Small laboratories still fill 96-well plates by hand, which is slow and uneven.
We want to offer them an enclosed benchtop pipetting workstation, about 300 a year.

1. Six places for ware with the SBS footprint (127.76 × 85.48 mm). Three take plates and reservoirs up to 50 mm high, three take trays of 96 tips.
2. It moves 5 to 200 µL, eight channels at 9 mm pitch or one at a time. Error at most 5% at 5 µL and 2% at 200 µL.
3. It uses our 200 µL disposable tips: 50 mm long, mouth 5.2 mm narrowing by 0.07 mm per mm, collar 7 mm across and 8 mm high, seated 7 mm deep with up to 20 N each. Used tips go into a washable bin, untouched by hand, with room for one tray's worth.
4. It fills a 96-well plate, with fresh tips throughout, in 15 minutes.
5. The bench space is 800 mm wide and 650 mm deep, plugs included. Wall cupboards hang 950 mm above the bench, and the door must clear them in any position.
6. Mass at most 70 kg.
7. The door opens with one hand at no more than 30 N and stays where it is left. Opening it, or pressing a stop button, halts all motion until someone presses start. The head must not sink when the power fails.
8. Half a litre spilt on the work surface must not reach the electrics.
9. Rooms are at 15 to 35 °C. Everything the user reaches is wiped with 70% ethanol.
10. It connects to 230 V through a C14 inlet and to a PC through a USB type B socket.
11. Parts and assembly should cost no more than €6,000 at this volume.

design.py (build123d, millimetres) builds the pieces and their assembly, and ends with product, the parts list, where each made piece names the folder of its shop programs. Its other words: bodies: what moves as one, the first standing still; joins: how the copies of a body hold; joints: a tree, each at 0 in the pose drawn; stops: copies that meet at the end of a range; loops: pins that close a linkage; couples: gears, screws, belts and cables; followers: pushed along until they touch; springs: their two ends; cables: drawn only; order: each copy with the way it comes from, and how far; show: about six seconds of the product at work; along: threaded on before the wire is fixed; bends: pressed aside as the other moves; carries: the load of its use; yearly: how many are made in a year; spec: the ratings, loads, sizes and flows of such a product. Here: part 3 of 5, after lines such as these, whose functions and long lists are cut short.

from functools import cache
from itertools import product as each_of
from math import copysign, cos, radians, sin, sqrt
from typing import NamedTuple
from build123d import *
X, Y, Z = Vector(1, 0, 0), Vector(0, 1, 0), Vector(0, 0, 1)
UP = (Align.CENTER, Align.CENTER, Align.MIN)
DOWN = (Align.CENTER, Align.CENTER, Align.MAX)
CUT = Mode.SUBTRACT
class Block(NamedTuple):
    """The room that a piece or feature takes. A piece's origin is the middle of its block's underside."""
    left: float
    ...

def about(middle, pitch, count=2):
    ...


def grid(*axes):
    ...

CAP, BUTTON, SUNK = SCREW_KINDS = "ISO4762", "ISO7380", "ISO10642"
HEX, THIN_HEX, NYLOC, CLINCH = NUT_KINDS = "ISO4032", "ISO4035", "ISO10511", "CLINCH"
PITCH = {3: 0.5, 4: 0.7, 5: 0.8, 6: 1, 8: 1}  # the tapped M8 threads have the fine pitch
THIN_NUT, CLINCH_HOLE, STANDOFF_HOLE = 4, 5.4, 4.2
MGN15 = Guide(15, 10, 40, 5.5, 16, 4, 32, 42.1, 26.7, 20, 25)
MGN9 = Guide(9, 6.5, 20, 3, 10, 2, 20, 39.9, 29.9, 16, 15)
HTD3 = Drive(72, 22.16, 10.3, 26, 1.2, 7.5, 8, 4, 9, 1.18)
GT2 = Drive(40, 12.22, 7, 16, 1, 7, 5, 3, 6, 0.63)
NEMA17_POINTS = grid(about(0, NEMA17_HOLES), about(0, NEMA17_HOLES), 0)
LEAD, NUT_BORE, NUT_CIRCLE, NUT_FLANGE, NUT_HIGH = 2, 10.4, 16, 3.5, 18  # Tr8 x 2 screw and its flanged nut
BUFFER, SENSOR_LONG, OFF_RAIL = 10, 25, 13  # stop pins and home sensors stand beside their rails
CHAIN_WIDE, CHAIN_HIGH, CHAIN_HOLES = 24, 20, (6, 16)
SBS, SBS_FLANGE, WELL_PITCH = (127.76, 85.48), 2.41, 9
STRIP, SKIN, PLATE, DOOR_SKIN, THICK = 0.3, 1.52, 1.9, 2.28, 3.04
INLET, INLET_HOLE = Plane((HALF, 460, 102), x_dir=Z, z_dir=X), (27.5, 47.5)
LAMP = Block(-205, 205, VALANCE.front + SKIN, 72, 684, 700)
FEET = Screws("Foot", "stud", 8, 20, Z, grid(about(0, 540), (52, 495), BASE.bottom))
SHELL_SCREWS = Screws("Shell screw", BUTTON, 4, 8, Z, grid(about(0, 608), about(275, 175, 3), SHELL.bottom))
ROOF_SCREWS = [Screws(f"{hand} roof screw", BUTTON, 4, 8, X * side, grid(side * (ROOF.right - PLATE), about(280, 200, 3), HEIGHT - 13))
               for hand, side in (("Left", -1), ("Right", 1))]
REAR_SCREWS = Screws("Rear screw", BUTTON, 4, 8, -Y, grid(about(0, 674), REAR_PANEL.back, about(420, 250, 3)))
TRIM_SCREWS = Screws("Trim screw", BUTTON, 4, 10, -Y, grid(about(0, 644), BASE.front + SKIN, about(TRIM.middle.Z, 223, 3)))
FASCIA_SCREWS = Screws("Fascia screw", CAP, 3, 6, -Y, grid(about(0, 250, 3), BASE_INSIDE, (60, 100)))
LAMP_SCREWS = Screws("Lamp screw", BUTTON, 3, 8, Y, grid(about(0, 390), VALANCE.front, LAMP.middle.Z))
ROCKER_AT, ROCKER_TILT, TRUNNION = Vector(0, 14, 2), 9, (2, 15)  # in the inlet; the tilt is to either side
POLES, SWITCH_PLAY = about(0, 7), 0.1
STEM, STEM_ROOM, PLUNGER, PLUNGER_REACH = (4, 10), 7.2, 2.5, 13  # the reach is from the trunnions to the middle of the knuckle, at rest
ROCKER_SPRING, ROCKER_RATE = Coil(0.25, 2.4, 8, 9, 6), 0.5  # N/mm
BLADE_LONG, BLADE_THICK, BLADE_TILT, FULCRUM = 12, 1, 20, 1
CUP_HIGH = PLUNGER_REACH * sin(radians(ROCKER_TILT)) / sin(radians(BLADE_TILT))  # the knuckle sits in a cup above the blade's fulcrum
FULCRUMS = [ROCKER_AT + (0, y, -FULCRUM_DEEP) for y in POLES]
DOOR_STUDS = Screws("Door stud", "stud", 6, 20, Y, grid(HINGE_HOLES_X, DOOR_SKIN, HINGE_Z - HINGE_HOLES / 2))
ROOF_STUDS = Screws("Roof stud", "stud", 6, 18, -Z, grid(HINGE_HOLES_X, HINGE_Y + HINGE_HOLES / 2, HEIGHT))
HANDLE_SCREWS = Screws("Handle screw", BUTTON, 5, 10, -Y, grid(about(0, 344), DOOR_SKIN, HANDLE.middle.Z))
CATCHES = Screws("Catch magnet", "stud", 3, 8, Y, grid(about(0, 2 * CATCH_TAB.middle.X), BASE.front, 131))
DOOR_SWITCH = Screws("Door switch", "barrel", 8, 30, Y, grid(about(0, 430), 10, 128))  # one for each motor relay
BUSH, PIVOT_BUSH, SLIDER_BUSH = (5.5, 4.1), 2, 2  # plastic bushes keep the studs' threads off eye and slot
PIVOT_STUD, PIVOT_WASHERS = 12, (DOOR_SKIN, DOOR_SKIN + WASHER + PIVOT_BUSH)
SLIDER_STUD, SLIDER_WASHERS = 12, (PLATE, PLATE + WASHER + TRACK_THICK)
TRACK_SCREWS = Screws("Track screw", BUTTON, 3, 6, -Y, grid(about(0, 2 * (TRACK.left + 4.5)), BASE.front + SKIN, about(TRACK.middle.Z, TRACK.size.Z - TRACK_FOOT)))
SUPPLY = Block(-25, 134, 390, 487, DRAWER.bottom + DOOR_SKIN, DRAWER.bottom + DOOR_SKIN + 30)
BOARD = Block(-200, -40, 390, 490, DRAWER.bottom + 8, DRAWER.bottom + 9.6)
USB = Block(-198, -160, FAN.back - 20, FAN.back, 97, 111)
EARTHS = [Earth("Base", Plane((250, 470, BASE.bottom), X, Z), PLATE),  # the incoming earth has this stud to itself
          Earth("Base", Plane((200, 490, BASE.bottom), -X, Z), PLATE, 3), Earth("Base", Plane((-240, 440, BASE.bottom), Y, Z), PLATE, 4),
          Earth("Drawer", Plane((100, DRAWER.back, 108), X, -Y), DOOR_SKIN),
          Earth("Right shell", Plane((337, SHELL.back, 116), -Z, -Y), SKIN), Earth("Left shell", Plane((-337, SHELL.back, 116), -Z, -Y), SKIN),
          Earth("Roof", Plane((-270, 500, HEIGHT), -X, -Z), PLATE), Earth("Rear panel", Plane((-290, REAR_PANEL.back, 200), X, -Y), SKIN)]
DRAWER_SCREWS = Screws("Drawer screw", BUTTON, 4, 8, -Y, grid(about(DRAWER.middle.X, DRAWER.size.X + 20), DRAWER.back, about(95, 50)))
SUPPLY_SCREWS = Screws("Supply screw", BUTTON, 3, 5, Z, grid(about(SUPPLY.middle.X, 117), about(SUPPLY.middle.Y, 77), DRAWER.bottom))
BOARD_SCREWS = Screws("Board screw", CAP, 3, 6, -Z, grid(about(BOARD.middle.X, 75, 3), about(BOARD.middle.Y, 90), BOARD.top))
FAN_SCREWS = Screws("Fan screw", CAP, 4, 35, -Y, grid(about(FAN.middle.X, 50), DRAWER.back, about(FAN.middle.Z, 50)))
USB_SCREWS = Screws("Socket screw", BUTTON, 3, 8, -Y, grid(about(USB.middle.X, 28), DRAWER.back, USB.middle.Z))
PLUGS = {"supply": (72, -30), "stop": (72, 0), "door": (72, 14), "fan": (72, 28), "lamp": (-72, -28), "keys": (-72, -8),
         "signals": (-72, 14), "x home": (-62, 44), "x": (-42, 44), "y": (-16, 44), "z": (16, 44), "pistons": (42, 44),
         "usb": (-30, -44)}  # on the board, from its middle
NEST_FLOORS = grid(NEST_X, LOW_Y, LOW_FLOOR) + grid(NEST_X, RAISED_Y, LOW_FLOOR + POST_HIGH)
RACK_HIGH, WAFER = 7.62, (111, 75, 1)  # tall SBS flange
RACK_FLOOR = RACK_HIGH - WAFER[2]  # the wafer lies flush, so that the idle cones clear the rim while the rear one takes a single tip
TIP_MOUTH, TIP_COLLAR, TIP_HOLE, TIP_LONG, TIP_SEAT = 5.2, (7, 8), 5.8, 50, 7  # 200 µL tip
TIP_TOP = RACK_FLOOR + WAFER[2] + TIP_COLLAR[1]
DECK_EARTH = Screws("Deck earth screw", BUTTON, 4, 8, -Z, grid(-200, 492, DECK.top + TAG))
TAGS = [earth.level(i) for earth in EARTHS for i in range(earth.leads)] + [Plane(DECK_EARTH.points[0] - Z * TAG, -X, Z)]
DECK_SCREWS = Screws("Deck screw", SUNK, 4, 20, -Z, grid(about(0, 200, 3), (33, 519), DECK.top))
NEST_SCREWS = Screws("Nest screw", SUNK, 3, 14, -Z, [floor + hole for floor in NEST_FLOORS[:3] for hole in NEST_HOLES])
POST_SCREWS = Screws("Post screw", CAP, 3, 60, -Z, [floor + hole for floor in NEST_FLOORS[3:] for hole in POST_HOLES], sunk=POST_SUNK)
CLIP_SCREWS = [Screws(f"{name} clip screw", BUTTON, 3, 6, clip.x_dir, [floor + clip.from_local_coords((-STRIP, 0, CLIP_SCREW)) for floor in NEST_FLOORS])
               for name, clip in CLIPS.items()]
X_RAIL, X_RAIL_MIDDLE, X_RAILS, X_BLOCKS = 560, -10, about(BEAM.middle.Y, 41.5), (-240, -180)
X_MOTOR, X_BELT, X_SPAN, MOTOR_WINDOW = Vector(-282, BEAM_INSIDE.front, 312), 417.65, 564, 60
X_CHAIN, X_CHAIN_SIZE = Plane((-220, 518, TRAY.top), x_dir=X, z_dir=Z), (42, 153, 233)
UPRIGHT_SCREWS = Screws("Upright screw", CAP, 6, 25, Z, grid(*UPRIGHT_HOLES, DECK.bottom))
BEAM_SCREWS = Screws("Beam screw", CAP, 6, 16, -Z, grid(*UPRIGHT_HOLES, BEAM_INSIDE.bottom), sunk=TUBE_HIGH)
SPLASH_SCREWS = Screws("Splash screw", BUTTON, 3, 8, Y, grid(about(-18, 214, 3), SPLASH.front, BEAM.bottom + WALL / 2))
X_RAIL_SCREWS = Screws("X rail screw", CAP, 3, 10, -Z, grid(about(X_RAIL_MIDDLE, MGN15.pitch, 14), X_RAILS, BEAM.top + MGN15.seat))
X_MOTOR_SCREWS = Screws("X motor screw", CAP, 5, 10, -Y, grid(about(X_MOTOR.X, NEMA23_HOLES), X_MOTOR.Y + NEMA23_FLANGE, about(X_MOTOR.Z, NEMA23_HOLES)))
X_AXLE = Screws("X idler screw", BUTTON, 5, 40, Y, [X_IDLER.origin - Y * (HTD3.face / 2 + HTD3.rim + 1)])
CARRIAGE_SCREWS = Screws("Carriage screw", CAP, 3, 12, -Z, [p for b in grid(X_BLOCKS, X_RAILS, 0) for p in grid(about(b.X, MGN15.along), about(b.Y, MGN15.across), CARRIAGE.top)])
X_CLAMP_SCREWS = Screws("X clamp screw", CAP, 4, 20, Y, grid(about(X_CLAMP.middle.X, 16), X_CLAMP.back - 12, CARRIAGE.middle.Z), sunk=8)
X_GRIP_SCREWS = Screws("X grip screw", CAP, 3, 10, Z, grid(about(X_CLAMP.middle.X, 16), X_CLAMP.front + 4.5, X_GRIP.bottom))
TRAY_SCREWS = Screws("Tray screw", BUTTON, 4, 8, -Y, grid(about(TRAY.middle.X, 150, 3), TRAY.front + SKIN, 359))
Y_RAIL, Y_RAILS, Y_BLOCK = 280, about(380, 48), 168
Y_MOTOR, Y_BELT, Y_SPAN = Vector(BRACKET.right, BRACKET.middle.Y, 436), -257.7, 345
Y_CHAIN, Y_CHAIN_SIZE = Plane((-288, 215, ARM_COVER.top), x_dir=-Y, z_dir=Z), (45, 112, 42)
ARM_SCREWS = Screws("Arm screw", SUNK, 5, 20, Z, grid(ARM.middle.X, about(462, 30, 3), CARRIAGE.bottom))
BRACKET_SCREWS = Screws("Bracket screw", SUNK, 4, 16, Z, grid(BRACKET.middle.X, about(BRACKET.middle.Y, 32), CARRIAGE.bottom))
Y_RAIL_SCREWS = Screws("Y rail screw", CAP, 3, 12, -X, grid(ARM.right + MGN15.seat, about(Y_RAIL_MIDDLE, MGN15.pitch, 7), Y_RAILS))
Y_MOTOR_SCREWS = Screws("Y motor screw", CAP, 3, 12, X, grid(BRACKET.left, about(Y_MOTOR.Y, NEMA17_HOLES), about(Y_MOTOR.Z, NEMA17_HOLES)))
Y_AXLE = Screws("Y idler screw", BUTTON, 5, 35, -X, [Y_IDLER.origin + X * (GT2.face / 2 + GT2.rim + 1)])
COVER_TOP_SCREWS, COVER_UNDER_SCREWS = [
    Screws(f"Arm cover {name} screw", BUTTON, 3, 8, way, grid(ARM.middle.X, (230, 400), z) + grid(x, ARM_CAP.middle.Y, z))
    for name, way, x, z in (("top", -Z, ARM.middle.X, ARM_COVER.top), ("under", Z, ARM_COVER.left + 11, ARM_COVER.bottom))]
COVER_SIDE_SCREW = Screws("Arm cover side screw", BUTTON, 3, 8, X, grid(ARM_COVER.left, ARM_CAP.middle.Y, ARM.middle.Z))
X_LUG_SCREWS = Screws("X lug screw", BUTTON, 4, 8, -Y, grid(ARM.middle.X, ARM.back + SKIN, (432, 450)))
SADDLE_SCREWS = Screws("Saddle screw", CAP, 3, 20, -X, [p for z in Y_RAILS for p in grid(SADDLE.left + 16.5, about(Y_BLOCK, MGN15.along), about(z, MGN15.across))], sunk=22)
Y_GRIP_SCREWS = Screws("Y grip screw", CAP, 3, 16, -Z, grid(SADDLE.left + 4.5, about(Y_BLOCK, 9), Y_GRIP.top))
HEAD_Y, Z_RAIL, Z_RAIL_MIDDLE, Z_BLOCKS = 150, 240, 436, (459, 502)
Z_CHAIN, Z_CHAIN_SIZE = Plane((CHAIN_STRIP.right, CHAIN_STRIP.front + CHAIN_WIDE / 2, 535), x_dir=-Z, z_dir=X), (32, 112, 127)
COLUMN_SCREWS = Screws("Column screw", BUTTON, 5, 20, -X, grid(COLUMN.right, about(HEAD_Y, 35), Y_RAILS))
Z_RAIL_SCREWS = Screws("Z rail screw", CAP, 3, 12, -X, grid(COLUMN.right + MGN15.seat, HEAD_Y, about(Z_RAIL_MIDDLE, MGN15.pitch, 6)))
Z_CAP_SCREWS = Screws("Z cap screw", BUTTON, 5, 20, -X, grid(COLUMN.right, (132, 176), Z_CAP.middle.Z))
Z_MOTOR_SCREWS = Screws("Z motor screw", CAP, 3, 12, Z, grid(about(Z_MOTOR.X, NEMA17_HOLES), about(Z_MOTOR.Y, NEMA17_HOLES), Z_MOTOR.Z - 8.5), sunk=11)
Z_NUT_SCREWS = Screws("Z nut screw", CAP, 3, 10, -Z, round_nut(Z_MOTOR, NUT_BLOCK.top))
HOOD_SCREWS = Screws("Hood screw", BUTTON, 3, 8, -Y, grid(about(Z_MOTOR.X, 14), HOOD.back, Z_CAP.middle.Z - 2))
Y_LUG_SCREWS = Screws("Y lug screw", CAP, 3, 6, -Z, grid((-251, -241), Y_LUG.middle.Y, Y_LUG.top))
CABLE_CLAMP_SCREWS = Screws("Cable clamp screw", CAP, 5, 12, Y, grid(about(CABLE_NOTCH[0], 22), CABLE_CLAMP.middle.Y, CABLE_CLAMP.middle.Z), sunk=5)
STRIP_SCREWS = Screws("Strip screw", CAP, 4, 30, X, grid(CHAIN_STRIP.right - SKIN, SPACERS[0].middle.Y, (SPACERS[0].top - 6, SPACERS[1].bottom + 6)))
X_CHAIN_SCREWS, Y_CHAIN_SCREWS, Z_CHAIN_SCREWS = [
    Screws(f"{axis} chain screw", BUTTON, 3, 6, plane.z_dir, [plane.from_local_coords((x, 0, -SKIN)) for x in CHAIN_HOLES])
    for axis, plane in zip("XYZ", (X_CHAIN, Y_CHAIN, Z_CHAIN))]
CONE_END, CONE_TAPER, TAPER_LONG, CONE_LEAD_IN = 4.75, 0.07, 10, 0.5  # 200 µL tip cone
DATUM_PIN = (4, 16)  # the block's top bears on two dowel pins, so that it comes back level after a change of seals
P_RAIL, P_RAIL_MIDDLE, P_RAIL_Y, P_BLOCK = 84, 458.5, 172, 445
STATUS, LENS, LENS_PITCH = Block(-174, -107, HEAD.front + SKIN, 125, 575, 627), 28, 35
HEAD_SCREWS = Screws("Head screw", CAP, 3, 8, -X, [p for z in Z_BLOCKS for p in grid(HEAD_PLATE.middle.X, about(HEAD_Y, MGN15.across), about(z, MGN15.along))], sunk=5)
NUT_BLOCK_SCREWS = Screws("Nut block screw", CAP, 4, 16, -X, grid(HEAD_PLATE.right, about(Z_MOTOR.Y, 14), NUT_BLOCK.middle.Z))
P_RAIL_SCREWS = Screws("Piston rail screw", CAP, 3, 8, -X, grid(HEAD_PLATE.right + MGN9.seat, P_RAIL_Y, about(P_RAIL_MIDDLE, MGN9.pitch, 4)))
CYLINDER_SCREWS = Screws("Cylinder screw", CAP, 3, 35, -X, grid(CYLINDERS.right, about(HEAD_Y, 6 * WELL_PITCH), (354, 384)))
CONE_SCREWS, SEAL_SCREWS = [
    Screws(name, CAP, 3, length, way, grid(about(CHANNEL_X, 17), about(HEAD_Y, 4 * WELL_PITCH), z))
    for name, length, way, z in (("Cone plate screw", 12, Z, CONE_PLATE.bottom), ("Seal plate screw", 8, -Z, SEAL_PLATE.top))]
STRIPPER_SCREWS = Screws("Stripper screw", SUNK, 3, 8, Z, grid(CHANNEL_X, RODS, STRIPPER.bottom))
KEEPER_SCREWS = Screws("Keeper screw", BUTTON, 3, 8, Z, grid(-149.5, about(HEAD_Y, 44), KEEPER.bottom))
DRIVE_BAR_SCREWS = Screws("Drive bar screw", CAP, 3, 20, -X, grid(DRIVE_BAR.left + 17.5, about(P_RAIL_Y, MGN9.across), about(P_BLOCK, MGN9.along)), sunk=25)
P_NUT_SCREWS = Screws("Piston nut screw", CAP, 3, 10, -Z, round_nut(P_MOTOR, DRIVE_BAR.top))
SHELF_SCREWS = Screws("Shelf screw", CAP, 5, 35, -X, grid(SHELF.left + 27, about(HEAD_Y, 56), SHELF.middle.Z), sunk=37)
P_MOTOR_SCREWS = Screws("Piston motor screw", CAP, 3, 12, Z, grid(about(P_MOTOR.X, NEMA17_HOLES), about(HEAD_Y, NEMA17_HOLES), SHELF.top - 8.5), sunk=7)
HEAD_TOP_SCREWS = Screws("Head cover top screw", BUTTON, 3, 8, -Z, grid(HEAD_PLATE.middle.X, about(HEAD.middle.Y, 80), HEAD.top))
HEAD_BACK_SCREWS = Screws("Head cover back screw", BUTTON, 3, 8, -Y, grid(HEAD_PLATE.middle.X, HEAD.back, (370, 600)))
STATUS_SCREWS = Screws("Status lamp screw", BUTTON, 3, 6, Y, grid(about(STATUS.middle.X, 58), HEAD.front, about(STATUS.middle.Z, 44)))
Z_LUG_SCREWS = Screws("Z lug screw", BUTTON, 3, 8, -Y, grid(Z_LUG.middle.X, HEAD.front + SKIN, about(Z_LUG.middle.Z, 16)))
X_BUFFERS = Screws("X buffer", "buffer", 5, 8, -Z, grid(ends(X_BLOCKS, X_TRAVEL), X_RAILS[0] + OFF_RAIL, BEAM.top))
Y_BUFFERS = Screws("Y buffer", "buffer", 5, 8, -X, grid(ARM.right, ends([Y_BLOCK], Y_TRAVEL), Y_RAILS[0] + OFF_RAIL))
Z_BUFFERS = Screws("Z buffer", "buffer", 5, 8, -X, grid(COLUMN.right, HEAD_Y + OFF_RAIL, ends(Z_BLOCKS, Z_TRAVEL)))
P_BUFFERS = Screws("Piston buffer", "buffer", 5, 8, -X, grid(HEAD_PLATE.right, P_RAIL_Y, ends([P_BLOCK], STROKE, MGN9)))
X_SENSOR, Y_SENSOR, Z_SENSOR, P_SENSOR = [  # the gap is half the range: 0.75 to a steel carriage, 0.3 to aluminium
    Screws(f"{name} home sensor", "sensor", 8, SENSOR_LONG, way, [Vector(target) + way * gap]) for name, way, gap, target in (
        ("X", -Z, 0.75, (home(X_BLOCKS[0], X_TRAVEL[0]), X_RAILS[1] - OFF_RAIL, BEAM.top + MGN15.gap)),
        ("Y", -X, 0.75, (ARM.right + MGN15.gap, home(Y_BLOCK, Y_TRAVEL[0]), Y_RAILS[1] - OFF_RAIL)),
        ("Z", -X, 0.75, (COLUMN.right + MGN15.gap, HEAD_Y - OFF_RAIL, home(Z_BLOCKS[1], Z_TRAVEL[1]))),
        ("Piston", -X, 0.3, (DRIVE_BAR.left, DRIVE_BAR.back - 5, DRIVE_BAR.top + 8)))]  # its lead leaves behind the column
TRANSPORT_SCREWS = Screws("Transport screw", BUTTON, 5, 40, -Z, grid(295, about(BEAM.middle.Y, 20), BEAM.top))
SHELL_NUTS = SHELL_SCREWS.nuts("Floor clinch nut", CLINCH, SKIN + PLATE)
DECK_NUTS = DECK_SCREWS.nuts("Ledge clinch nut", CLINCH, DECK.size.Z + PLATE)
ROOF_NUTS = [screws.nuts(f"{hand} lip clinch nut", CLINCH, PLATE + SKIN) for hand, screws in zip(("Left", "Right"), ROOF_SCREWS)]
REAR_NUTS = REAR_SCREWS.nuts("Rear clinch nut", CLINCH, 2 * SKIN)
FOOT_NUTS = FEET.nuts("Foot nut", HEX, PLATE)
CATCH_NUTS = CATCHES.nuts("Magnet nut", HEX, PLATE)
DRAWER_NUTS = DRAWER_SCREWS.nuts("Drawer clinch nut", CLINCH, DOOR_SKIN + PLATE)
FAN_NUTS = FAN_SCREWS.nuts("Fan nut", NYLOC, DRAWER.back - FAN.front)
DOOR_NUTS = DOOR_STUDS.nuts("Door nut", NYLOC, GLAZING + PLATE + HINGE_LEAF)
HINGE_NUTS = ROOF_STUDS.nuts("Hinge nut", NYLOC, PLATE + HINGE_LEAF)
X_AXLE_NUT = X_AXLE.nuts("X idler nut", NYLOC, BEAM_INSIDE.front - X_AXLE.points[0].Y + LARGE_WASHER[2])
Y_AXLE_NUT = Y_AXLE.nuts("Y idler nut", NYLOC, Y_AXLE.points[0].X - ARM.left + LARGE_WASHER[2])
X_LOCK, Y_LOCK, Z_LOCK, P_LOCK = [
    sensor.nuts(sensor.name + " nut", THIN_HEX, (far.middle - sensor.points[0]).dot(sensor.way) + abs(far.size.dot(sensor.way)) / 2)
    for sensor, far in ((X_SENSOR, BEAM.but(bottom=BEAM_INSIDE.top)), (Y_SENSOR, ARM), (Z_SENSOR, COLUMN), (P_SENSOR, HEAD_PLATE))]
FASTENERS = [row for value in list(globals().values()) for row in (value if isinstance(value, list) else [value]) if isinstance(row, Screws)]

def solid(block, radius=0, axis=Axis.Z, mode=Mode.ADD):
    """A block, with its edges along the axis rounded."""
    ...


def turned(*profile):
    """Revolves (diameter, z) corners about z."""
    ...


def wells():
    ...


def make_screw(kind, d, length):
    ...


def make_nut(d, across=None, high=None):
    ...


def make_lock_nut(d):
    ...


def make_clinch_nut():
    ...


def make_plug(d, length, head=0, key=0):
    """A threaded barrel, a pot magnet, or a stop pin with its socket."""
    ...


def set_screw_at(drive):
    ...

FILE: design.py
def make_inlet():
    """C14 inlet with fuse drawer and switch well; two barbs spring out behind the wall."""
    wide, long = INLET_HOLE
    dip = BLADE_LONG / 2 * sin(radians(BLADE_TILT))
    with BuildPart() as inlet:
        solid(Block(-15.5, 15.5, -25.75, 25.75, 0, 3), 2)
        solid(Block(0.2 - wide / 2, wide / 2 - 0.2, 0.2 - long / 2, long / 2 - 0.2, -24, 0), 2)
        with BuildSketch(Plane.XY.offset(3)), Locations((0, -13.5)):
            Polygon((-12.3, -8.3), (12.3, -8.3), (12.3, 3.3), (7.3, 8.3), (-7.3, 8.3), (-12.3, 3.3), align=None)
        extrude(amount=-16.5, mode=CUT)
        with Locations((-7, -15.5, -14), (7, -15.5, -14), (0, -11.5, -14)):
            Box(2, 4, 15.5, align=UP)
        solid(Block(-9.6, 9.6, *about(ROCKER_AT.Y, 13), -6, 3), mode=CUT)
        with Locations(ROCKER_AT):
            Cylinder((TRUNNION[0] + SWITCH_PLAY) / 2, TRUNNION[1] + 1, rotation=(90, 0, 0), mode=CUT)
        for p in FULCRUMS:  # the fulcrum is one terminal, the slot's floor at -x the other; both are drawn as one with the housing
            slot = Block(*about(0, BLADE_LONG + 2), *about(p.Y, BLADE_THICK + 2 * SWITCH_PLAY), p.Z - dip, p.Z + CUP_HIGH + 1)
            solid(Block(*about(0, STEM_ROOM), *about(p.Y, STEM[0] + 1), p.Z + CUP_HIGH, 0), mode=CUT)
            solid(slot, mode=CUT)
            with BuildSketch(Plane.XZ.offset(-slot.back)), Locations((0, p.Z)):
                Circle(FULCRUM / 2)
                Rectangle(0.8, dip, align=(Align.CENTER, Align.MAX))
            extrude(amount=slot.size.Y)
        solid(Block(-11, 11, -2, 4, 2, 3), mode=CUT)
        with BuildSketch(Plane.XZ):
            Polygon((wide / 2 - 0.5, -SKIN - 0.1), (wide / 2 - 0.5, -8), (wide / 2 + 0.6, -SKIN - 0.1), align=None)
            mirror(about=Plane.YZ)
        extrude(amount=4, both=True)
    return inlet.part


def make_boot():
    """It is stretched 6% over the inlet, and covers its terminals against fingers and drips."""
    wide, long = (size / 2 - 1.2 for size in INLET_HOLE)
    with BuildPart() as boot:
        solid(Block(-wide - 2.5, wide + 2.5, -long - 2.5, long + 2.5, -42, -9), 4.5)
        solid(Block(-wide, wide, -long, long, -40.5, -9), 2, mode=CUT)
        Hole(8)
    return boot.part


def make_rocker():
    with BuildPart() as rocker:
        with BuildSketch(Plane.XZ):
            Polygon((-8.8, 3.2), (-8.2, -3), (8.2, -3), (8.8, 3.2), (0, 1.8), align=None)
        extrude(amount=6.3, both=True)
        Cylinder(TRUNNION[0] / 2, TRUNNION[1], rotation=(90, 0, 0))
        with Locations(*grid(0, POLES, 0)):
            Cylinder(STEM[0] / 2, STEM[1], align=DOWN)
            Cylinder((PLUNGER + SWITCH_PLAY) / 2, STEM[1], align=DOWN, mode=CUT)
    return rocker.part


def make_plunger():
    """The origin is its spring's seat."""
    knuckle = PLUNGER_REACH - ROCKER_SPRING.fitted
    with BuildPart() as plunger:
        Cylinder(PLUNGER / 2, knuckle - 2, align=DOWN)
        with BuildSketch(Plane.XZ), Locations((0, -knuckle)):
            Circle(PLUNGER / 2)
            Rectangle(1, knuckle, align=(Align.CENTER, Align.MIN))
        extrude(amount=BLADE_THICK / 2, both=True)
    return plunger.part


def make_contact_blade():
    """It rocks about its origin, until one end lies on the fixed contact or the other on its rest."""
    half, top = BLADE_LONG / 2, CUP_HIGH + 0.6
    with BuildPart() as blade:
        with BuildSketch(Plane.XZ):
            Polygon((-half, 0), (half, 0), (half, 1.5), (1.8, top), (-1.8, top), (-half, 1.5), align=None)
            Circle(FULCRUM / 2, mode=CUT)
            with Locations((0, CUP_HIGH)):
                Circle((PLUNGER + SWITCH_PLAY) / 2, mode=CUT)
        extrude(amount=BLADE_THICK / 2, both=True)
    return blade.part


# ---------------------------------------------------------------- bought: labware, each about the middle of its nest's floor

@cache
def make_tip_rack():
    """Its ribs stand on the nest's floor, and its holes locate the tips; the ribbed underside is drawn solid"""
    with BuildPart() as rack:
        with BuildSketch():
            RectangleRounded(*SBS, 3)
        extrude(amount=RACK_HIGH)
        with Locations((0, 0, RACK_FLOOR)):
            Box(WAFER[0] + 0.4, WAFER[1] + 0.4, RACK_HIGH, align=UP, mode=CUT)
        with wells():
            Hole(TIP_HOLE / 2)
    return rack.part


@cache
def make_tips():
    """A refill wafer with its 96 tips, as one piece and solid under the cone's seat"""
    (collar, high), neck = TIP_COLLAR, TIP_HOLE - 0.2
    end, seat = high - TIP_LONG, high - TAPER_LONG
    with BuildPart() as tip:
        turned((0, end), (neck, -4), (neck, 0), (collar, 0), (collar, high), (TIP_MOUTH, high), (TIP_MOUTH - TAPER_LONG * CONE_TAPER, seat), (0, seat))
    with BuildPart() as wafer:
        with Locations((0, 0, TIP_TOP - high)):
            Box(*WAFER, align=DOWN)
            with wells():
                Hole(neck / 2)
                add(tip.part)
    return wafer.part


def make_pcr_block():
    with BuildPart() as block:
        with BuildSketch():
            RectangleRounded(*SBS, 3)
        extrude(amount=SBS_FLANGE)
        Box(123, 81, 18, align=UP)
        with Locations((0, 0, 18)), wells():
            Hole(3, 13)
    return block.part


def make_pcr_plate():
    """Its wells are drawn straight"""
    with BuildPart() as well:
        turned((0, 5), (5.9, 5), (5.9, 23), (5.4, 23), (5.4, 5.3), (0, 5.3))
    with BuildPart() as plate:
        with Locations((0, 0, 21)):
            Box(122, 80, 1, align=UP)
        with wells():
            Hole(2.95)
            add(well.part)
    return plate.part


def fitted(row):
    """The screws, nuts, stop pins or sensors of a pattern, each in its place."""
    if row.kind == CLINCH:
        piece = make_clinch_nut()
    elif row.kind == NYLOC:
        piece = make_lock_nut(row.d)
    elif row.kind in NUT_KINDS:
        piece = make_nut(row.d, high=THIN_NUT if row.kind == THIN_HEX else None)
    elif row.kind in SCREW_KINDS:
        piece = make_screw(row.kind, row.d, row.length)
    else:
        piece = make_plug(row.d, row.length, BUFFER, key=3) if row.kind == "buffer" else make_plug(row.d, row.length)
    return [place * piece for place in row.places]


# ---------------------------------------------------------------- order of assembly

def copies(name, count=1):
    return [f"{name}-{i + 1}" for i in range(count)]


def put(names, way=None, travel=30):
    step = {"put": [names + ("" if names[0] == "@" else "-1")] if isinstance(names, str) else names}
    return step | ({"from": list(way), "travel": travel} if way else {})


def drive(*rows):
    return [put(copies(row.name, len(row.points)), -row.way, row.length + 2) for row in rows]


def group(name, steps, way, travel=30):
    """What is built on the bench first, and then put in as one."""
    return [{"group": name, "steps": steps}, put("@" + name, way, travel)]


def members(steps):
    return [name for step in steps for name in (members(step["steps"]) if "group" in step else step["put"]) if name[0] != "@"]


def shell_steps(hand, side, mains=()):
    half = slice(0, 3) if side < 0 else slice(3, 6)
    return group(f"{hand} side", [
        put(f"{hand} shell"), *drive(ROOF_NUTS[side > 0]), put(copies(REAR_NUTS.name, 6)[half], -Y, 5), *earth_steps(f"{hand} shell"),
        *[put([f"{name}-{1 + (side > 0)}"], X * -side, 10) for name in ("Side tape", "Side pane")], *mains], X * side, 80)


def nut_screw_steps(row, out):
    """A lead nut's screws come in from the side, past the lead screw."""
    return [{"put": [name], "path": [list(Z * (row.length + 2)), list(Y * side), list(out * 60)]}
            for name, side in zip(copies(row.name, 4), (15, 15, 15, -15))]


def stay_steps(i, way):
    """A stay is built on its track, and both come in through the open back, over the beam."""
    first, second = 2 * i - 1, 2 * i
    bench = [put([f"Stay-{i}"]), put([f"Slider stud-{i}"], -way),
             *[put([name], way) for name in (f"Slider washer-{first}", f"Slider bush-{i}", f"Stay track-{i}", f"Slider washer-{second}", f"Wave washer-{i}", f"Slider nut-{i}")]]
    path = [list(way * 300 + X * 100), list(Z * 40), list(Y * 600)]
    return [{"group": f"stay {i}", "steps": bench},
            *[{"put": [name], "path": path} for name in (f"Pivot washer-{first}", f"Pivot bush-{i}", f"@stay {i}", f"Pivot washer-{second}", f"Pivot nut-{i}")],
            {"put": [f"{TRACK_SCREWS.name}-{n}" for n in (first, second)], "path": [list(Y * 12), *path]}]


def earth_steps(name):
    steps, tags = [], iter(copies("Earth tag", len(TAGS)))
    for i, earth in enumerate(EARTHS, 1):
        stack = [f"Toothed washer-{i}", *[next(tags) for _ in range(earth.leads)], f"Earth nut-{i}"]
        if earth.panel == name:
            steps += [put([f"Earth stud-{i}"], -earth.place.z_dir, 14), *[put([copy], earth.place.z_dir, 12) for copy in stack]]
    return steps


def nest_steps(name, before):
    return [step for i in (1, 2, 3) for step in group(f"{name.lower()} {i}", [
        put([f"{name}-{i}"]), put([f"Nest spring-{before + i + more}" for more in (0, len(NEST_FLOORS))], Z, 20),
        *[put([f"{row.name}-{before + i}"], -row.way, 8) for row in CLIP_SCREWS]], Z)]


# Clinch nuts, standoffs, earth and roof studs go in before coating, masked; screws on the gantry take thread lock
BASE_STEPS = [
    put("Base"), *drive(SHELL_NUTS, DECK_NUTS, DRAWER_NUTS), put(copies("Drawer rest", 2), -Z, 16), *earth_steps("Base"), *drive(FEET, FOOT_NUTS),
    *group("fascia", [
        put("Fascia"), put(["Stop button body-1", "Stop button head-1"], -Y), put("Stop button nut", Y), put("Stop button contacts", Y),
        put(copies("Key body", 2) + copies("Key cap", 2), -Y), put(copies("Key nut", 2), Y)], -Y, 60),
    *drive(FASCIA_SCREWS, CATCHES, CATCH_NUTS, DOOR_SWITCH), put(copies("Switch nut", 2), -Y, 12), put(copies("Switch nut", 4)[2:], Y)]
# The drawer is wired while it stands out; its leads have 200 of slack, drawn short
DRAWER_STEPS = [
    *group("drawer", [
        put("Drawer"), put(copies("Standoff", 6), -Z, 10), *earth_steps("Drawer"), put("Fan", -Y), put("USB socket", -Y), *drive(FAN_SCREWS, FAN_NUTS, USB_SCREWS),
        put("Power supply", Z), put("Controller board", Z), *drive(SUPPLY_SCREWS, BOARD_SCREWS)], Y, 170),
    *drive(DRAWER_SCREWS)]
DECK_STEPS = [
    *group("deck", [
        put("Deck"), put("Deck grommet", Z, 15), put([f"Earth tag-{len(TAGS)}"], Z), *drive(DECK_EARTH),
        put("Side seal", -X), put(["Side seal-2"], X), put("Rear seal", Y), put(copies("Upright", 2), Z), *drive(UPRIGHT_SCREWS)], Z),
    *drive(DECK_SCREWS), *nest_steps("Low nest", 0), *drive(NEST_SCREWS), put(copies("Post", 12), Z), *nest_steps("Raised nest", 3), *drive(POST_SCREWS),
    # the user loads bin and labware last, through the open door
    put("Tip bin", Z), put(copies("Tip rack", 3) + ["PCR block-1"], Z), put(copies("Tips", 3) + ["PCR plate-1"], Z, 60)]
X_STEPS = [
    *group("beam", [
        put("X beam"), *drive(X_SENSOR, X_LOCK), put(["X motor-1", "X motor shaft-1"], Y, 90), *drive(X_MOTOR_SCREWS), put("X pulley", -Y),
        put("X set screw", Z, 8), put(["X idler-1", "X idler hub-1"], -Y), *drive(X_AXLE), put("Idler washer", Y, 14), *drive(X_AXLE_NUT),
        put(copies("X rail", 2), Z), *drive(X_RAIL_SCREWS), put(["X block-1", "X block-2"], -X, 140), put(["X block-3", "X block-4"], X, 500), *drive(X_BUFFERS),
        *group("tray", [put("Chain tray"), put("X chain", Z), *drive(X_CHAIN_SCREWS)], Y), *drive(TRAY_SCREWS, TRANSPORT_SCREWS)], Z),
    *drive(BEAM_SCREWS), put("Splash panel", -Y, 20), *drive(SPLASH_SCREWS), {"put": ["X belt-1"], "in_place": "wound"}]

# Rails and plates are set square with a dial gauge before their screws are tightened
ARM_STEPS = [
    *group("arm", [
        put("X carriage"), put(["Y beam-1", "Y motor bracket-1"], Z), *drive(ARM_SCREWS, BRACKET_SCREWS, Y_SENSOR, Y_LOCK),
        put(copies("Y rail", 2), X, 15), *drive(Y_RAIL_SCREWS), put(copies("Y block", 2), -Y, 100), *drive(Y_BUFFERS),
        put("X chain lug", Y), *drive(X_LUG_SCREWS)], Z),
    *drive(CARRIAGE_SCREWS), put("X belt clamp", Z), *drive(X_CLAMP_SCREWS), put("X belt grip", -Z, 10), *drive(X_GRIP_SCREWS),
    *group("y motor", [put(["Y motor-1", "Y motor shaft-1"]), put("Y pulley", -X), put("Y set screw", Z, 8)], X, 40), *drive(Y_MOTOR_SCREWS),
    put(["Y idler-1", "Y idler hub-1"], X), *drive(Y_AXLE), put(["Idler washer-2"], -X, 12), *drive(Y_AXLE_NUT), {"put": ["Y belt-1"], "in_place": "wound"},
    *group("arm cover", [put("Arm cover"), put("Y chain", Z), *drive(Y_CHAIN_SCREWS), put("Arm cap", X, 60), *drive(COVER_SIDE_SCREW)], -X),
    *drive(COVER_TOP_SCREWS, COVER_UNDER_SCREWS)]
COLUMN_STEPS = [
    put("Saddle", X), *drive(SADDLE_SCREWS), put("Y belt clamp", X), put("Y belt grip", X), *drive(Y_GRIP_SCREWS),
    *group("column", [
        put("Z column"), *drive(Z_SENSOR, Z_LOCK), put("Z rail", X), *drive(Z_RAIL_SCREWS), put("Z block", -Z, 200), put(["Z block-2"], Z, 110), *drive(Z_BUFFERS),
        put("Z cap", -X), *drive(Z_CAP_SCREWS), put(["Z motor-1", "Z lead screw-1", "Z lead nut-1"], Z, 210), *drive(Z_MOTOR_SCREWS),
        put("Nut block", -Z, 220), *nut_screw_steps(Z_NUT_SCREWS, -X), put(["Y chain lug-1"], Z), *drive(Y_LUG_SCREWS), put("Cable clamp", -Y),
        *drive(CABLE_CLAMP_SCREWS), put(copies("Strip spacer", 2), -X),
        *group("strip", [put("Chain strip"), put("Z chain", X), *drive(Z_CHAIN_SCREWS)], -Y, 70), *drive(STRIP_SCREWS)], X, 100),
    *drive(COLUMN_SCREWS), {"group": "hood", "steps": [put("Z motor cover"), put("Grommet", -Y, 8)]},
    {"put": ["@hood"], "path": [list(Y * 17), list(Z * 120)]}, *drive(HOOD_SCREWS)]
PISTON_STEPS = [
    put("Keeper"), *group("pistons", [put(copies("Piston", 8)), put(copies("Piston clip", 8), X, 6)], Z, 80),
    put(copies("Piston spring", 8), Z), put("Drive bar", Z), *drive(KEEPER_SCREWS)]
HEAD_STEPS = [
    *group("head plate", [
        put("Head plate"), put(copies("Datum pin", 2), X, 12), *drive(P_SENSOR, P_LOCK), put("Piston rail", X), *drive(P_RAIL_SCREWS)], X),
    *drive(HEAD_SCREWS, NUT_BLOCK_SCREWS), put("Piston block", -Z, 130), *drive(P_BUFFERS),
    *group("pump", [
        put("Cylinder block"), *[put(copies(name, 8), Z, 14) for name in ("Piston seal", "Guide sleeve", "Sleeve spring")], put("Seal plate", Z),
        *drive(SEAL_SCREWS), put(copies("Cone seal", 8), -Z, 5), put(copies("Tip cone", 8), -Z), put("Cone plate", -Z), *drive(CONE_SCREWS),
        put(copies("Push rod", 2), -Z, 100), put(copies("Return spring", 2), Z), put(copies("Rod clip", 4), X, 15), put("Tip stripper", -Z),
        *drive(STRIPPER_SCREWS), *group("drive", PISTON_STEPS, Z, 80)], X, 60),
    *drive(CYLINDER_SCREWS, DRIVE_BAR_SCREWS),
    *group("shelf", [put("Motor shelf"), put(["Piston motor-1", "Piston lead screw-1", "Piston lead nut-1"], Z, 110), *drive(P_MOTOR_SCREWS)], Z, 210),
    *drive(SHELF_SCREWS), *nut_screw_steps(P_NUT_SCREWS, X),
    *group("head cover", [put("Head cover"), put("Slot grommet", -Y, 6), put("Status lamp", Y, 10), put("Z chain lug", -Y),
                          *drive(STATUS_SCREWS, Z_LUG_SCREWS)], X, 100),
    *drive(HEAD_TOP_SCREWS, HEAD_BACK_SCREWS)]
DOOR_STEPS = [
    put("Door frame"), put(copies("Door stud", 4), Y, 5), put("Door handle", -Y), *drive(HANDLE_SCREWS),
    put("Door tape", Y), put("Door pane", Y), put("Pivot stud", -X), put(["Pivot stud-2"], X),
    put(copies("Pane sleeve", 4), Y), put("Hinge strip", Y), put(copies("Hinge leaf", 2) + copies("Hinge body", 2), Y), *drive(DOOR_NUTS),
    put(copies("Strike", 2) + copies("Switch magnet", 2), Y, 5)]
ROCKER_SPRINGS, PLUNGERS, BLADES = (copies(name, len(POLES)) for name in ("Rocker spring", "Rocker plunger", "Contact blade"))
# Silicone, not drawn, closes the deck's front edge and rear corners and the fascia's top after the shells' screws and before the trims
CABINET_STEPS = [
    *shell_steps("Left", -1), *shell_steps("Right", 1, [put(["Mains inlet-1", "Mains rocker-1", *ROCKER_SPRINGS, *PLUNGERS, *BLADES], X), put("Inlet boot", -X, 20)]),
    *drive(SHELL_SCREWS), put(copies("Front trim", 2), -Y),
    *[{"put": copies(TRIM_SCREWS.name, 6)[i:i + 3], "path": [[0, 12, 0], [inward, 0, 0], [0, -60, 0]]} for i, inward in ((0, 45), (3, -45))],
    *group("roof", [
        put("Roof"), put("Lamp valance", -Z), *drive(ROOF_STUDS), *earth_steps("Roof"), put("LED lamp", Y, 10), *drive(LAMP_SCREWS),
        *group("door", DOOR_STEPS, -Z), *drive(HINGE_NUTS)], Z, 620),
    *drive(*ROOF_SCREWS), *stay_steps(1, X), *stay_steps(2, -X),
    *group("rear", [put("Rear panel"), *earth_steps("Rear panel")], Y), *drive(REAR_SCREWS)]


# ---------------------------------------------------------------- product

TEAL, GREY, BLACK = "#26788a paint", "#4a4648 paint", "#242426 paint"
AL, AL_SHEET, STEEL, STAINLESS = "aluminium 6061-T6", "aluminium 5052-H32", "steel DC01", "stainless steel 304"


def made(material, finish, *names):
    return {name: {"folder": name.lower().replace(" ", "_"), "material": material, "finish": finish} for name in names}


def bought(unit, *parts, **words):
    """The parts of one bought unit: name, material, finish, grams, and a thread if it has one."""
    return {name: {"bought": unit, "material": material, "finish": finish, "grams": grams} | words | ({"threads": list(threads)} if threads else {})
            for name, material, finish, grams, *threads in parts}


def thread(male, d, pitch, start, end):
    return {"male": male, "d": d, "pitch": pitch, "from": [0, 0, start], "to": [0, 0, end]}


def nuts_in(points, way, deep, d=3):
    """The tapped holes of a bought part."""
    return [{"male": False, "d": d, "pitch": PITCH[d], "from": list(point), "to": list(point + way * deep)} for point in points]


def unit_threads(block, screws, grip):
    return nuts_in([point + screws.way * grip - block.at.position for point in screws.points], screws.way, screws.length + 1 - grip)


MOTOR_THREADS = nuts_in(NEMA17_POINTS, -Z, 4.5)


def rail_unit(axis, guide, length, rating, grams):
    holes = nuts_in(grid(about(0, guide.along), about(0, guide.across), guide.top), -Z, guide.gap / 2 + 2)
    return bought(f"miniature ball rail {guide.wide} with carriages, {length} long, {rating} kN",
                  (f"{axis} rail", "bearing steel", "ground steel", grams[0]), (f"{axis} block", "bearing steel", "ground steel", grams[1], *holes))


def belt_units(axis, kind, profile, span):
    teeth, hub = {HTD3: 24, GT2: 20}[kind], nuts_in([Vector(8, 0, set_screw_at(kind).position.Z)], -X, 8 - kind.bore / 2, kind.set_screw)
    return (bought(f"timing pulley {profile}, {teeth} teeth, bore {kind.bore}, one set screw", (f"{axis} pulley", "aluminium", "aluminium", kind.flange - 8, *hub))
            | bought(f"idler pulley on ball bearings {profile}, {teeth} teeth, bore 5",
                     (f"{axis} idler", "aluminium", "aluminium", kind.flange - 10), (f"{axis} idler hub", "bearing steel", "steel", 5))
            | bought(f"timing belt {profile}, {kind.belt_wide} wide, endless {2 * span + kind.turn}", (f"{axis} belt", "rubber", "#b9bcbc rubber", 20), flexible=True)
            | bought(f"toothed belt clamp plate {profile}", (f"{axis} belt grip", "aluminium", "aluminium", 5))
            | {f"{axis} set screw": {"bought": f"ISO4026 M{kind.set_screw}x{9 - kind.set_screw}"}})


def screw_unit(axis, length):
    return bought(f"stepper motor NEMA 17 x 40, 24 V, with lead screw Tr8 x 2 x {length} and sprung anti-backlash nut, 200 N",
                  (f"{axis} motor", "steel", "black paint", 274, *MOTOR_THREADS),
                  (f"{axis} lead screw", STAINLESS, "steel", length / 3, thread(True, 8, LEAD, 3, length)),
                  (f"{axis} lead nut", "brass", "brass", 14, thread(False, 8, LEAD, -10, NUT_HIGH)))


def pieces():
    standard = {row.name: {"bought": f"{row.kind} M{row.d}" + (f"x{row.length}" if row.kind in SCREW_KINDS else "x1" * (row.kind == THIN_HEX))}
                for row in FASTENERS if row.kind in SCREW_KINDS + NUT_KINDS}
    for row in FASTENERS:
        if row.kind == "buffer":
            standard |= bought("stop pin, steel core in a urethane sleeve 10 x 10, M5 x 8", (row.name, "steel", "black plastic", 4, thread(True, 5, PITCH[5], 0, -row.length)))
        if row.kind == "sensor":
            standard |= bought("inductive sensor M8 x 1 short, flush, 1.5 mm, NPN 24 V",
                               (row.name, STAINLESS, "stainless steel", 10, thread(True, 8, 1, 0, -row.length)))
    return (
        made(STEEL, TEAL, "Base", "Left shell", "Right shell", "Roof", "Lamp valance", "Hinge strip")
        | made(AL_SHEET, TEAL, "Rear panel", "Arm cover", "Z motor cover", "Head cover")
        | made(AL, TEAL, "Front trim", "Arm cap") | made(AL_SHEET, GREY, "Door frame") | made("PC", "clear", "Side pane", "Door pane")
        | made(AL, "#242426 anodised", "Deck") | made(AL, "#c8d4d6 anodised", "Low nest") | made(AL, "#1f6496 anodised", "Raised nest")
        | made("PP", "#242426 plastic", "Tip bin") | made(STEEL, BLACK, "Chain tray") | made(STEEL, "zinc steel", "Stay")
        | made(AL, "#55595b anodised", "X beam", "Upright", "X carriage", "X belt clamp", "Strip spacer")
        | made(AL, "aluminium", "Fascia", "Door handle", "Post", "Y beam", "Y motor bracket", "Saddle", "Y belt clamp", "Z column", "Z cap", "Nut block",
               "Cable clamp", "Head plate", "Cylinder block", "Cone plate", "Seal plate", "Drive bar", "Motor shelf", "Z chain lug")
        | made(AL_SHEET, "aluminium", "Splash panel")
        | made(STAINLESS, "stainless steel", "X chain lug", "Y chain lug", "Chain strip", "Keeper", "Tip stripper", "Push rod", "Return spring", "Stay track")
        | made("stainless steel 316", "stainless steel", "Piston", "Tip cone") | made("PEEK", "#b8a584 plastic", "Guide sleeve")
        | {"Nest spring": made("stainless spring steel 301", "stainless steel", "Nest spring")["Nest spring"] | {"flexible": True}}
        | made(AL_SHEET, TEAL, "Drawer") | made(STAINLESS, "stainless steel", "Piston spring", "Sleeve spring")
        | standard
        | {"Standoff": {"bought": "STANDOFF M3x8"}, "Earth stud": {"bought": "STUD M4x12"}, "Roof stud": {"bought": "STUD M6x18"},
           "Drawer rest": {"bought": "STANDOFF M3x14"}, "Datum pin": {"bought": "ISO2338 {}x{}".format(*DATUM_PIN)},
           "Pivot stud": {"bought": f"STUD M4x{PIVOT_STUD}"}, "Slider stud": {"bought": f"STUD M4x{SLIDER_STUD}"}, "Wave washer": {"bought": "DIN137 M4"},
           **{f"{name} washer": {"bought": "NYLON M4"} for name in ("Pivot", "Slider")},
           **{f"{name} nut": {"bought": f"{NYLOC} M4"} for name in ("Pivot", "Slider", "Earth")}, "Switch nut": {"bought": "ISO4035 M8x1"},
           "Piston clip": {"bought": "DIN6799 2.3"}, "Rod clip": {"bought": "DIN6799 4"}, "Switch magnet": {"bought": "MAGNET 10x3"},
           "Piston seal": {"bought": "ORING 3x1.5", "material": "rubber FKM"}, "Cone seal": {"bought": "ORING 4x1", "material": "rubber FKM"},
           "Controller board": {"folder": "controller_board", "material": "FR4", "finish": "green plastic"}}
        | bought("rubber foot with stud 36 x 40, M8 x 20, 60 kg", ("Foot", "rubber", "#4a4648 rubber", 60, thread(True, 8, 1.25, 0, -FEET.length)))
        | bought("aluminium weld stud M6 x 20", ("Door stud", "aluminium", "aluminium", 2, thread(True, 6, 1, 2, DOOR_STUDS.length)))
        | bought("acrylic foam glazing tape 10 x 0.6, 1.9 m", ("Side tape", "foam", "grey rubber", 8))
        | bought("acrylic foam glazing tape 10 x 0.6, 2.4 m", ("Door tape", "foam", "grey rubber", 10))
        | bought("self-adhesive closed-cell EPDM foam strip 10 x 3.5, 0.51 m", ("Side seal", "foam", "black rubber", 3))
        | bought("self-adhesive closed-cell EPDM foam strip 10 x 3.5, 0.65 m", ("Rear seal", "foam", "black rubber", 4))
        | bought("toothed lock washer DIN 6798 A, M4", ("Toothed washer", "spring steel", "zinc steel", 0.1))
        | bought("large or penny washer ISO7093 M5, 15 x 1, zinc steel", ("Idler washer", "mild steel", "zinc steel", 1.2))
        | bought(f"acetal plain bush 4 x 5.5 x {PIVOT_BUSH}", ("Pivot bush", "acetal (POM)", "white plastic", 0.1))
        | bought(f"acetal plain bush 4 x 5.5 x {SLIDER_BUSH}", ("Slider bush", "acetal (POM)", "white plastic", 0.1))
        | bought("rubber grommet for a hole of 12", ("Grommet", "rubber", "black rubber", 1))
        | bought("rubber grommet for a hole of 20 in a 12 panel", ("Deck grommet", "rubber", "black rubber", 2))
        | bought("oval rubber grommet 45 x 7", ("Slot grommet", "rubber", "black rubber", 1))
        | bought("insulating boot for a fused C14 inlet", ("Inlet boot", "rubber", "black rubber", 10))
        | bought("aluminium spacer 12 x 8.2 x 3", ("Pane sleeve", "aluminium", "aluminium", 0.5))
        | bought("torque hinge 60 x 60 with plain holes, 2.5 N m", ("Hinge body", "zinc die-cast", TEAL, 125), ("Hinge leaf", "zinc die-cast", TEAL, 83))
        | bought("pot magnet 10 x 10 with stud M3, 6 N", ("Catch magnet", "steel", "nickel", 6, thread(True, 3, 0.5, 0, -CATCHES.length)))
        | bought("self-adhesive steel strike disc 12", ("Strike", "steel", "nickel", 2))
        | bought("reed switch in a barrel M8 x 1, 24 V 0.5 A", ("Door switch", STAINLESS, "stainless steel", 10, thread(True, 8, 1, 0, -DOOR_SWITCH.length)))
        | bought("emergency stop switch, 22 mm, fluted 40 mm head, latching, 2 NC, 40 N",
                 ("Stop button body", "PA6", "black plastic", 14, thread(True, 22, 1.5, -13, -0.5)), ("Stop button head", "PA6", "#e0302a plastic", 14),
                 ("Stop button nut", "PA6", "grey plastic", 4, thread(False, 22, 1.5, 0, 6)), ("Stop button contacts", "PA6", "grey plastic", 28))
        | bought("metal push button 16 mm, momentary, 24 V, 4 N", ("Key body", STAINLESS, "stainless steel", 12, thread(True, 16, 1, -15, -0.5)),
                 ("Key cap", STAINLESS, "#eef3f4 plastic", 2), ("Key nut", "brass", "nickel", 2, thread(False, 16, 1, 0, 3)))
        | bought("mains inlet C14 with two-pole rocker switch and fuse T2A, 250 V, snap-in, 3 N; "
                 f"springs {ROCKER_SPRING.wire} x {ROCKER_SPRING.outer}, free length {ROCKER_SPRING.free}, {ROCKER_RATE} N/mm",
                 ("Mains inlet", "PA6", "black plastic", 26), ("Mains rocker", "PC", "black plastic", 1.5), ("Rocker spring", "spring steel", "steel", 0.03),
                 ("Rocker plunger", "PBT-GF30 V0", "white plastic", 0.06), ("Contact blade", "brass", "silver", 0.4))
        | bought("ring terminal M4", ("Earth tag", "copper", "tin", 1))
        | bought("enclosed power supply 230 V to 24 V 150 W", ("Power supply", "aluminium", "aluminium", 480, *unit_threads(SUPPLY, SUPPLY_SCREWS, PLATE)))
        | bought("fan 60 x 25, 24 V 2 W", ("Fan", "PBT-GF30", "black plastic", 55))
        | bought("USB type B panel socket with lead", ("USB socket", "PVC", "black plastic", 25, *unit_threads(USB, USB_SCREWS, PLATE)))
        | bought("LED bar lamp 24 V 6 W", ("LED lamp", "aluminium", "white plastic", 120, *unit_threads(LAMP, LAMP_SCREWS, SKIN)))
        | bought("twin LED indicator lamp 24 V 1 W", ("Status lamp", "ABS", "#2a2727 plastic", 70, *unit_threads(STATUS, STATUS_SCREWS, SKIN)))
        | bought("stepper motor NEMA 23 x 56, 24 V, D shaft 8, 1.2 N m", ("X motor", "steel", "black paint", 690), ("X motor shaft", "steel", "steel", 10))
        | bought("stepper motor NEMA 17 x 40, 24 V, D shaft 5, 0.42 N m", ("Y motor", "steel", "black paint", 275, *MOTOR_THREADS), ("Y motor shaft", "steel", "steel", 5))
        | screw_unit("Z", 200) | screw_unit("Piston", 100)
        | belt_units("X", HTD3, "HTD 3M", X_SPAN) | belt_units("Y", GT2, "GT2", Y_SPAN)
        | rail_unit("X", MGN15, X_RAIL, 4.61, (594, 59)) | rail_unit("Y", MGN15, Y_RAIL, 4.61, (276, 59))
        | rail_unit("Z", MGN15, Z_RAIL, 4.61, (254, 59)) | rail_unit("Piston", MGN9, P_RAIL, 2.55, (32, 26))
        | {name: entry for axis, size in zip("XYZ", (X_CHAIN_SIZE, Y_CHAIN_SIZE, Z_CHAIN_SIZE)) for name, entry in bought(
            f"drag chain 10 x 18 inside, R {size[0]}, with threaded ends", (f"{axis} chain", "PA6-GF30", "#303032 plastic", 110, *nuts_in(grid(CHAIN_HOLES, 0, 0), Z, 5))).items()}
        | bought("SBS tip tray, 96 holes", ("Tip rack", "PP", "#1f6496 plastic", 22), prop=True)
        | bought("refill wafer of 96 tips, 200 µL, mouth 5.2", ("Tips", "PP", "#b5b9b6 plastic", 35), prop=True)
        | bought("SBS adapter for PCR plates", ("PCR block", "PP", "#dfe8e8 plastic", 120), prop=True)
        | bought("PCR plate, 96 wells of 0.2 ml", ("PCR plate", "PP", "#707674 plastic", 18), prop=True))


def bodies():
    small = {
        "x rotor": ["X motor shaft-1", "X pulley-1", "X set screw-1"], "x idler": ["X idler-1"],
        "y rotor": ["Y motor shaft-1", "Y pulley-1", "Y set screw-1"], "y idler": ["Y idler-1"],
        "z rotor": ["Z lead screw-1"], "piston rotor": ["Piston lead screw-1"],
        "pistons": members(PISTON_STEPS + drive(DRIVE_BAR_SCREWS, P_NUT_SCREWS)) + ["Piston block-1", "Piston lead nut-1"],
        "stripper": ["Tip stripper-1"] + copies("Push rod", 2) + copies("Rod clip", 4) + copies(STRIPPER_SCREWS.name, 2),
        "stop": ["Stop button head-1"], "start": ["Key cap-1"], "pause": ["Key cap-2"], "rocker": ["Mains rocker-1", *ROCKER_SPRINGS], "bin": ["Tip bin-1"],
        "plate": ["PCR block-1", "PCR plate-1"], "tips": ["Tip rack-2", "Tips-2"]}
    for i in (1, 2):
        small[f"stay {i}"] = [f"{name}-{i}" for name in ("Stay", "Slider stud", "Slider bush", "Wave washer", "Slider nut")] + copies("Slider washer", 4)[2 * i - 2:2 * i]
        small |= {f"plunger {i}": [PLUNGERS[i - 1]], f"blade {i}": [BLADES[i - 1]]}
    taken = sum(small.values(), copies("Hinge body", 2))
    for name, steps, riders in (("head", HEAD_STEPS, copies("Z block", 2) + members(drive(Z_NUT_SCREWS)) + ["Nut block-1", "Z lead nut-1"]),
                                ("column", COLUMN_STEPS, copies("Y block", 2)), ("arm", ARM_STEPS, copies("X block", 4)),
                                ("door", DOOR_STEPS, copies("Pivot washer", 4) + copies("Pivot bush", 2) + copies("Pivot nut", 2))):
        small[name] = [copy for copy in members(steps) + riders if copy not in taken]
        taken += small[name]
    return {"frame": ["Base-1"]} | small


def joint(name, kind, on, moves, at, axis, span=None, **words):
    return {"name": name, "type": kind, "on": on, "moves": moves, "at": list(at), "axis": list(axis)} | ({"range": list(span)} if span else {}) | words


def turns(travel, lead):
    return [360 * end / lead for end in travel]


def stops(name, span, blocks, buffer):
    return [{"joint": name, "at": end, "between": [block, f"{buffer}-{i + 1}"]} for i, (end, block) in enumerate(zip(span, blocks))]


def cable(d, colour, *legs):
    """Each leg is a body and the points that the cable passes on it."""
    return {"d": d, "finish": colour + " plastic", "through": [[body, list(point)] for body, *points in legs for point in points]}


def plug(name):
    """Where a cable meets the board, and where it has risen clear of it."""
    point = Vector(BOARD.middle.X, BOARD.middle.Y, BOARD.top) + PLUGS[name]
    return point, point + Z * 40


def in_chain(plane, radius, fixed, moving):
    low, slant = CHAIN_HIGH / 2, radius / sqrt(2)
    return [plane.from_local_coords((x, 0, low + z)) for x, z in (
        (-10, 0), (10, 0), (fixed, 0), (fixed + slant, radius - slant), (fixed + radius, radius), (fixed + slant, radius + slant),
        (fixed, 2 * radius), (fixed - moving + 10, 2 * radius), (fixed - moving - 3, 2 * radius))]
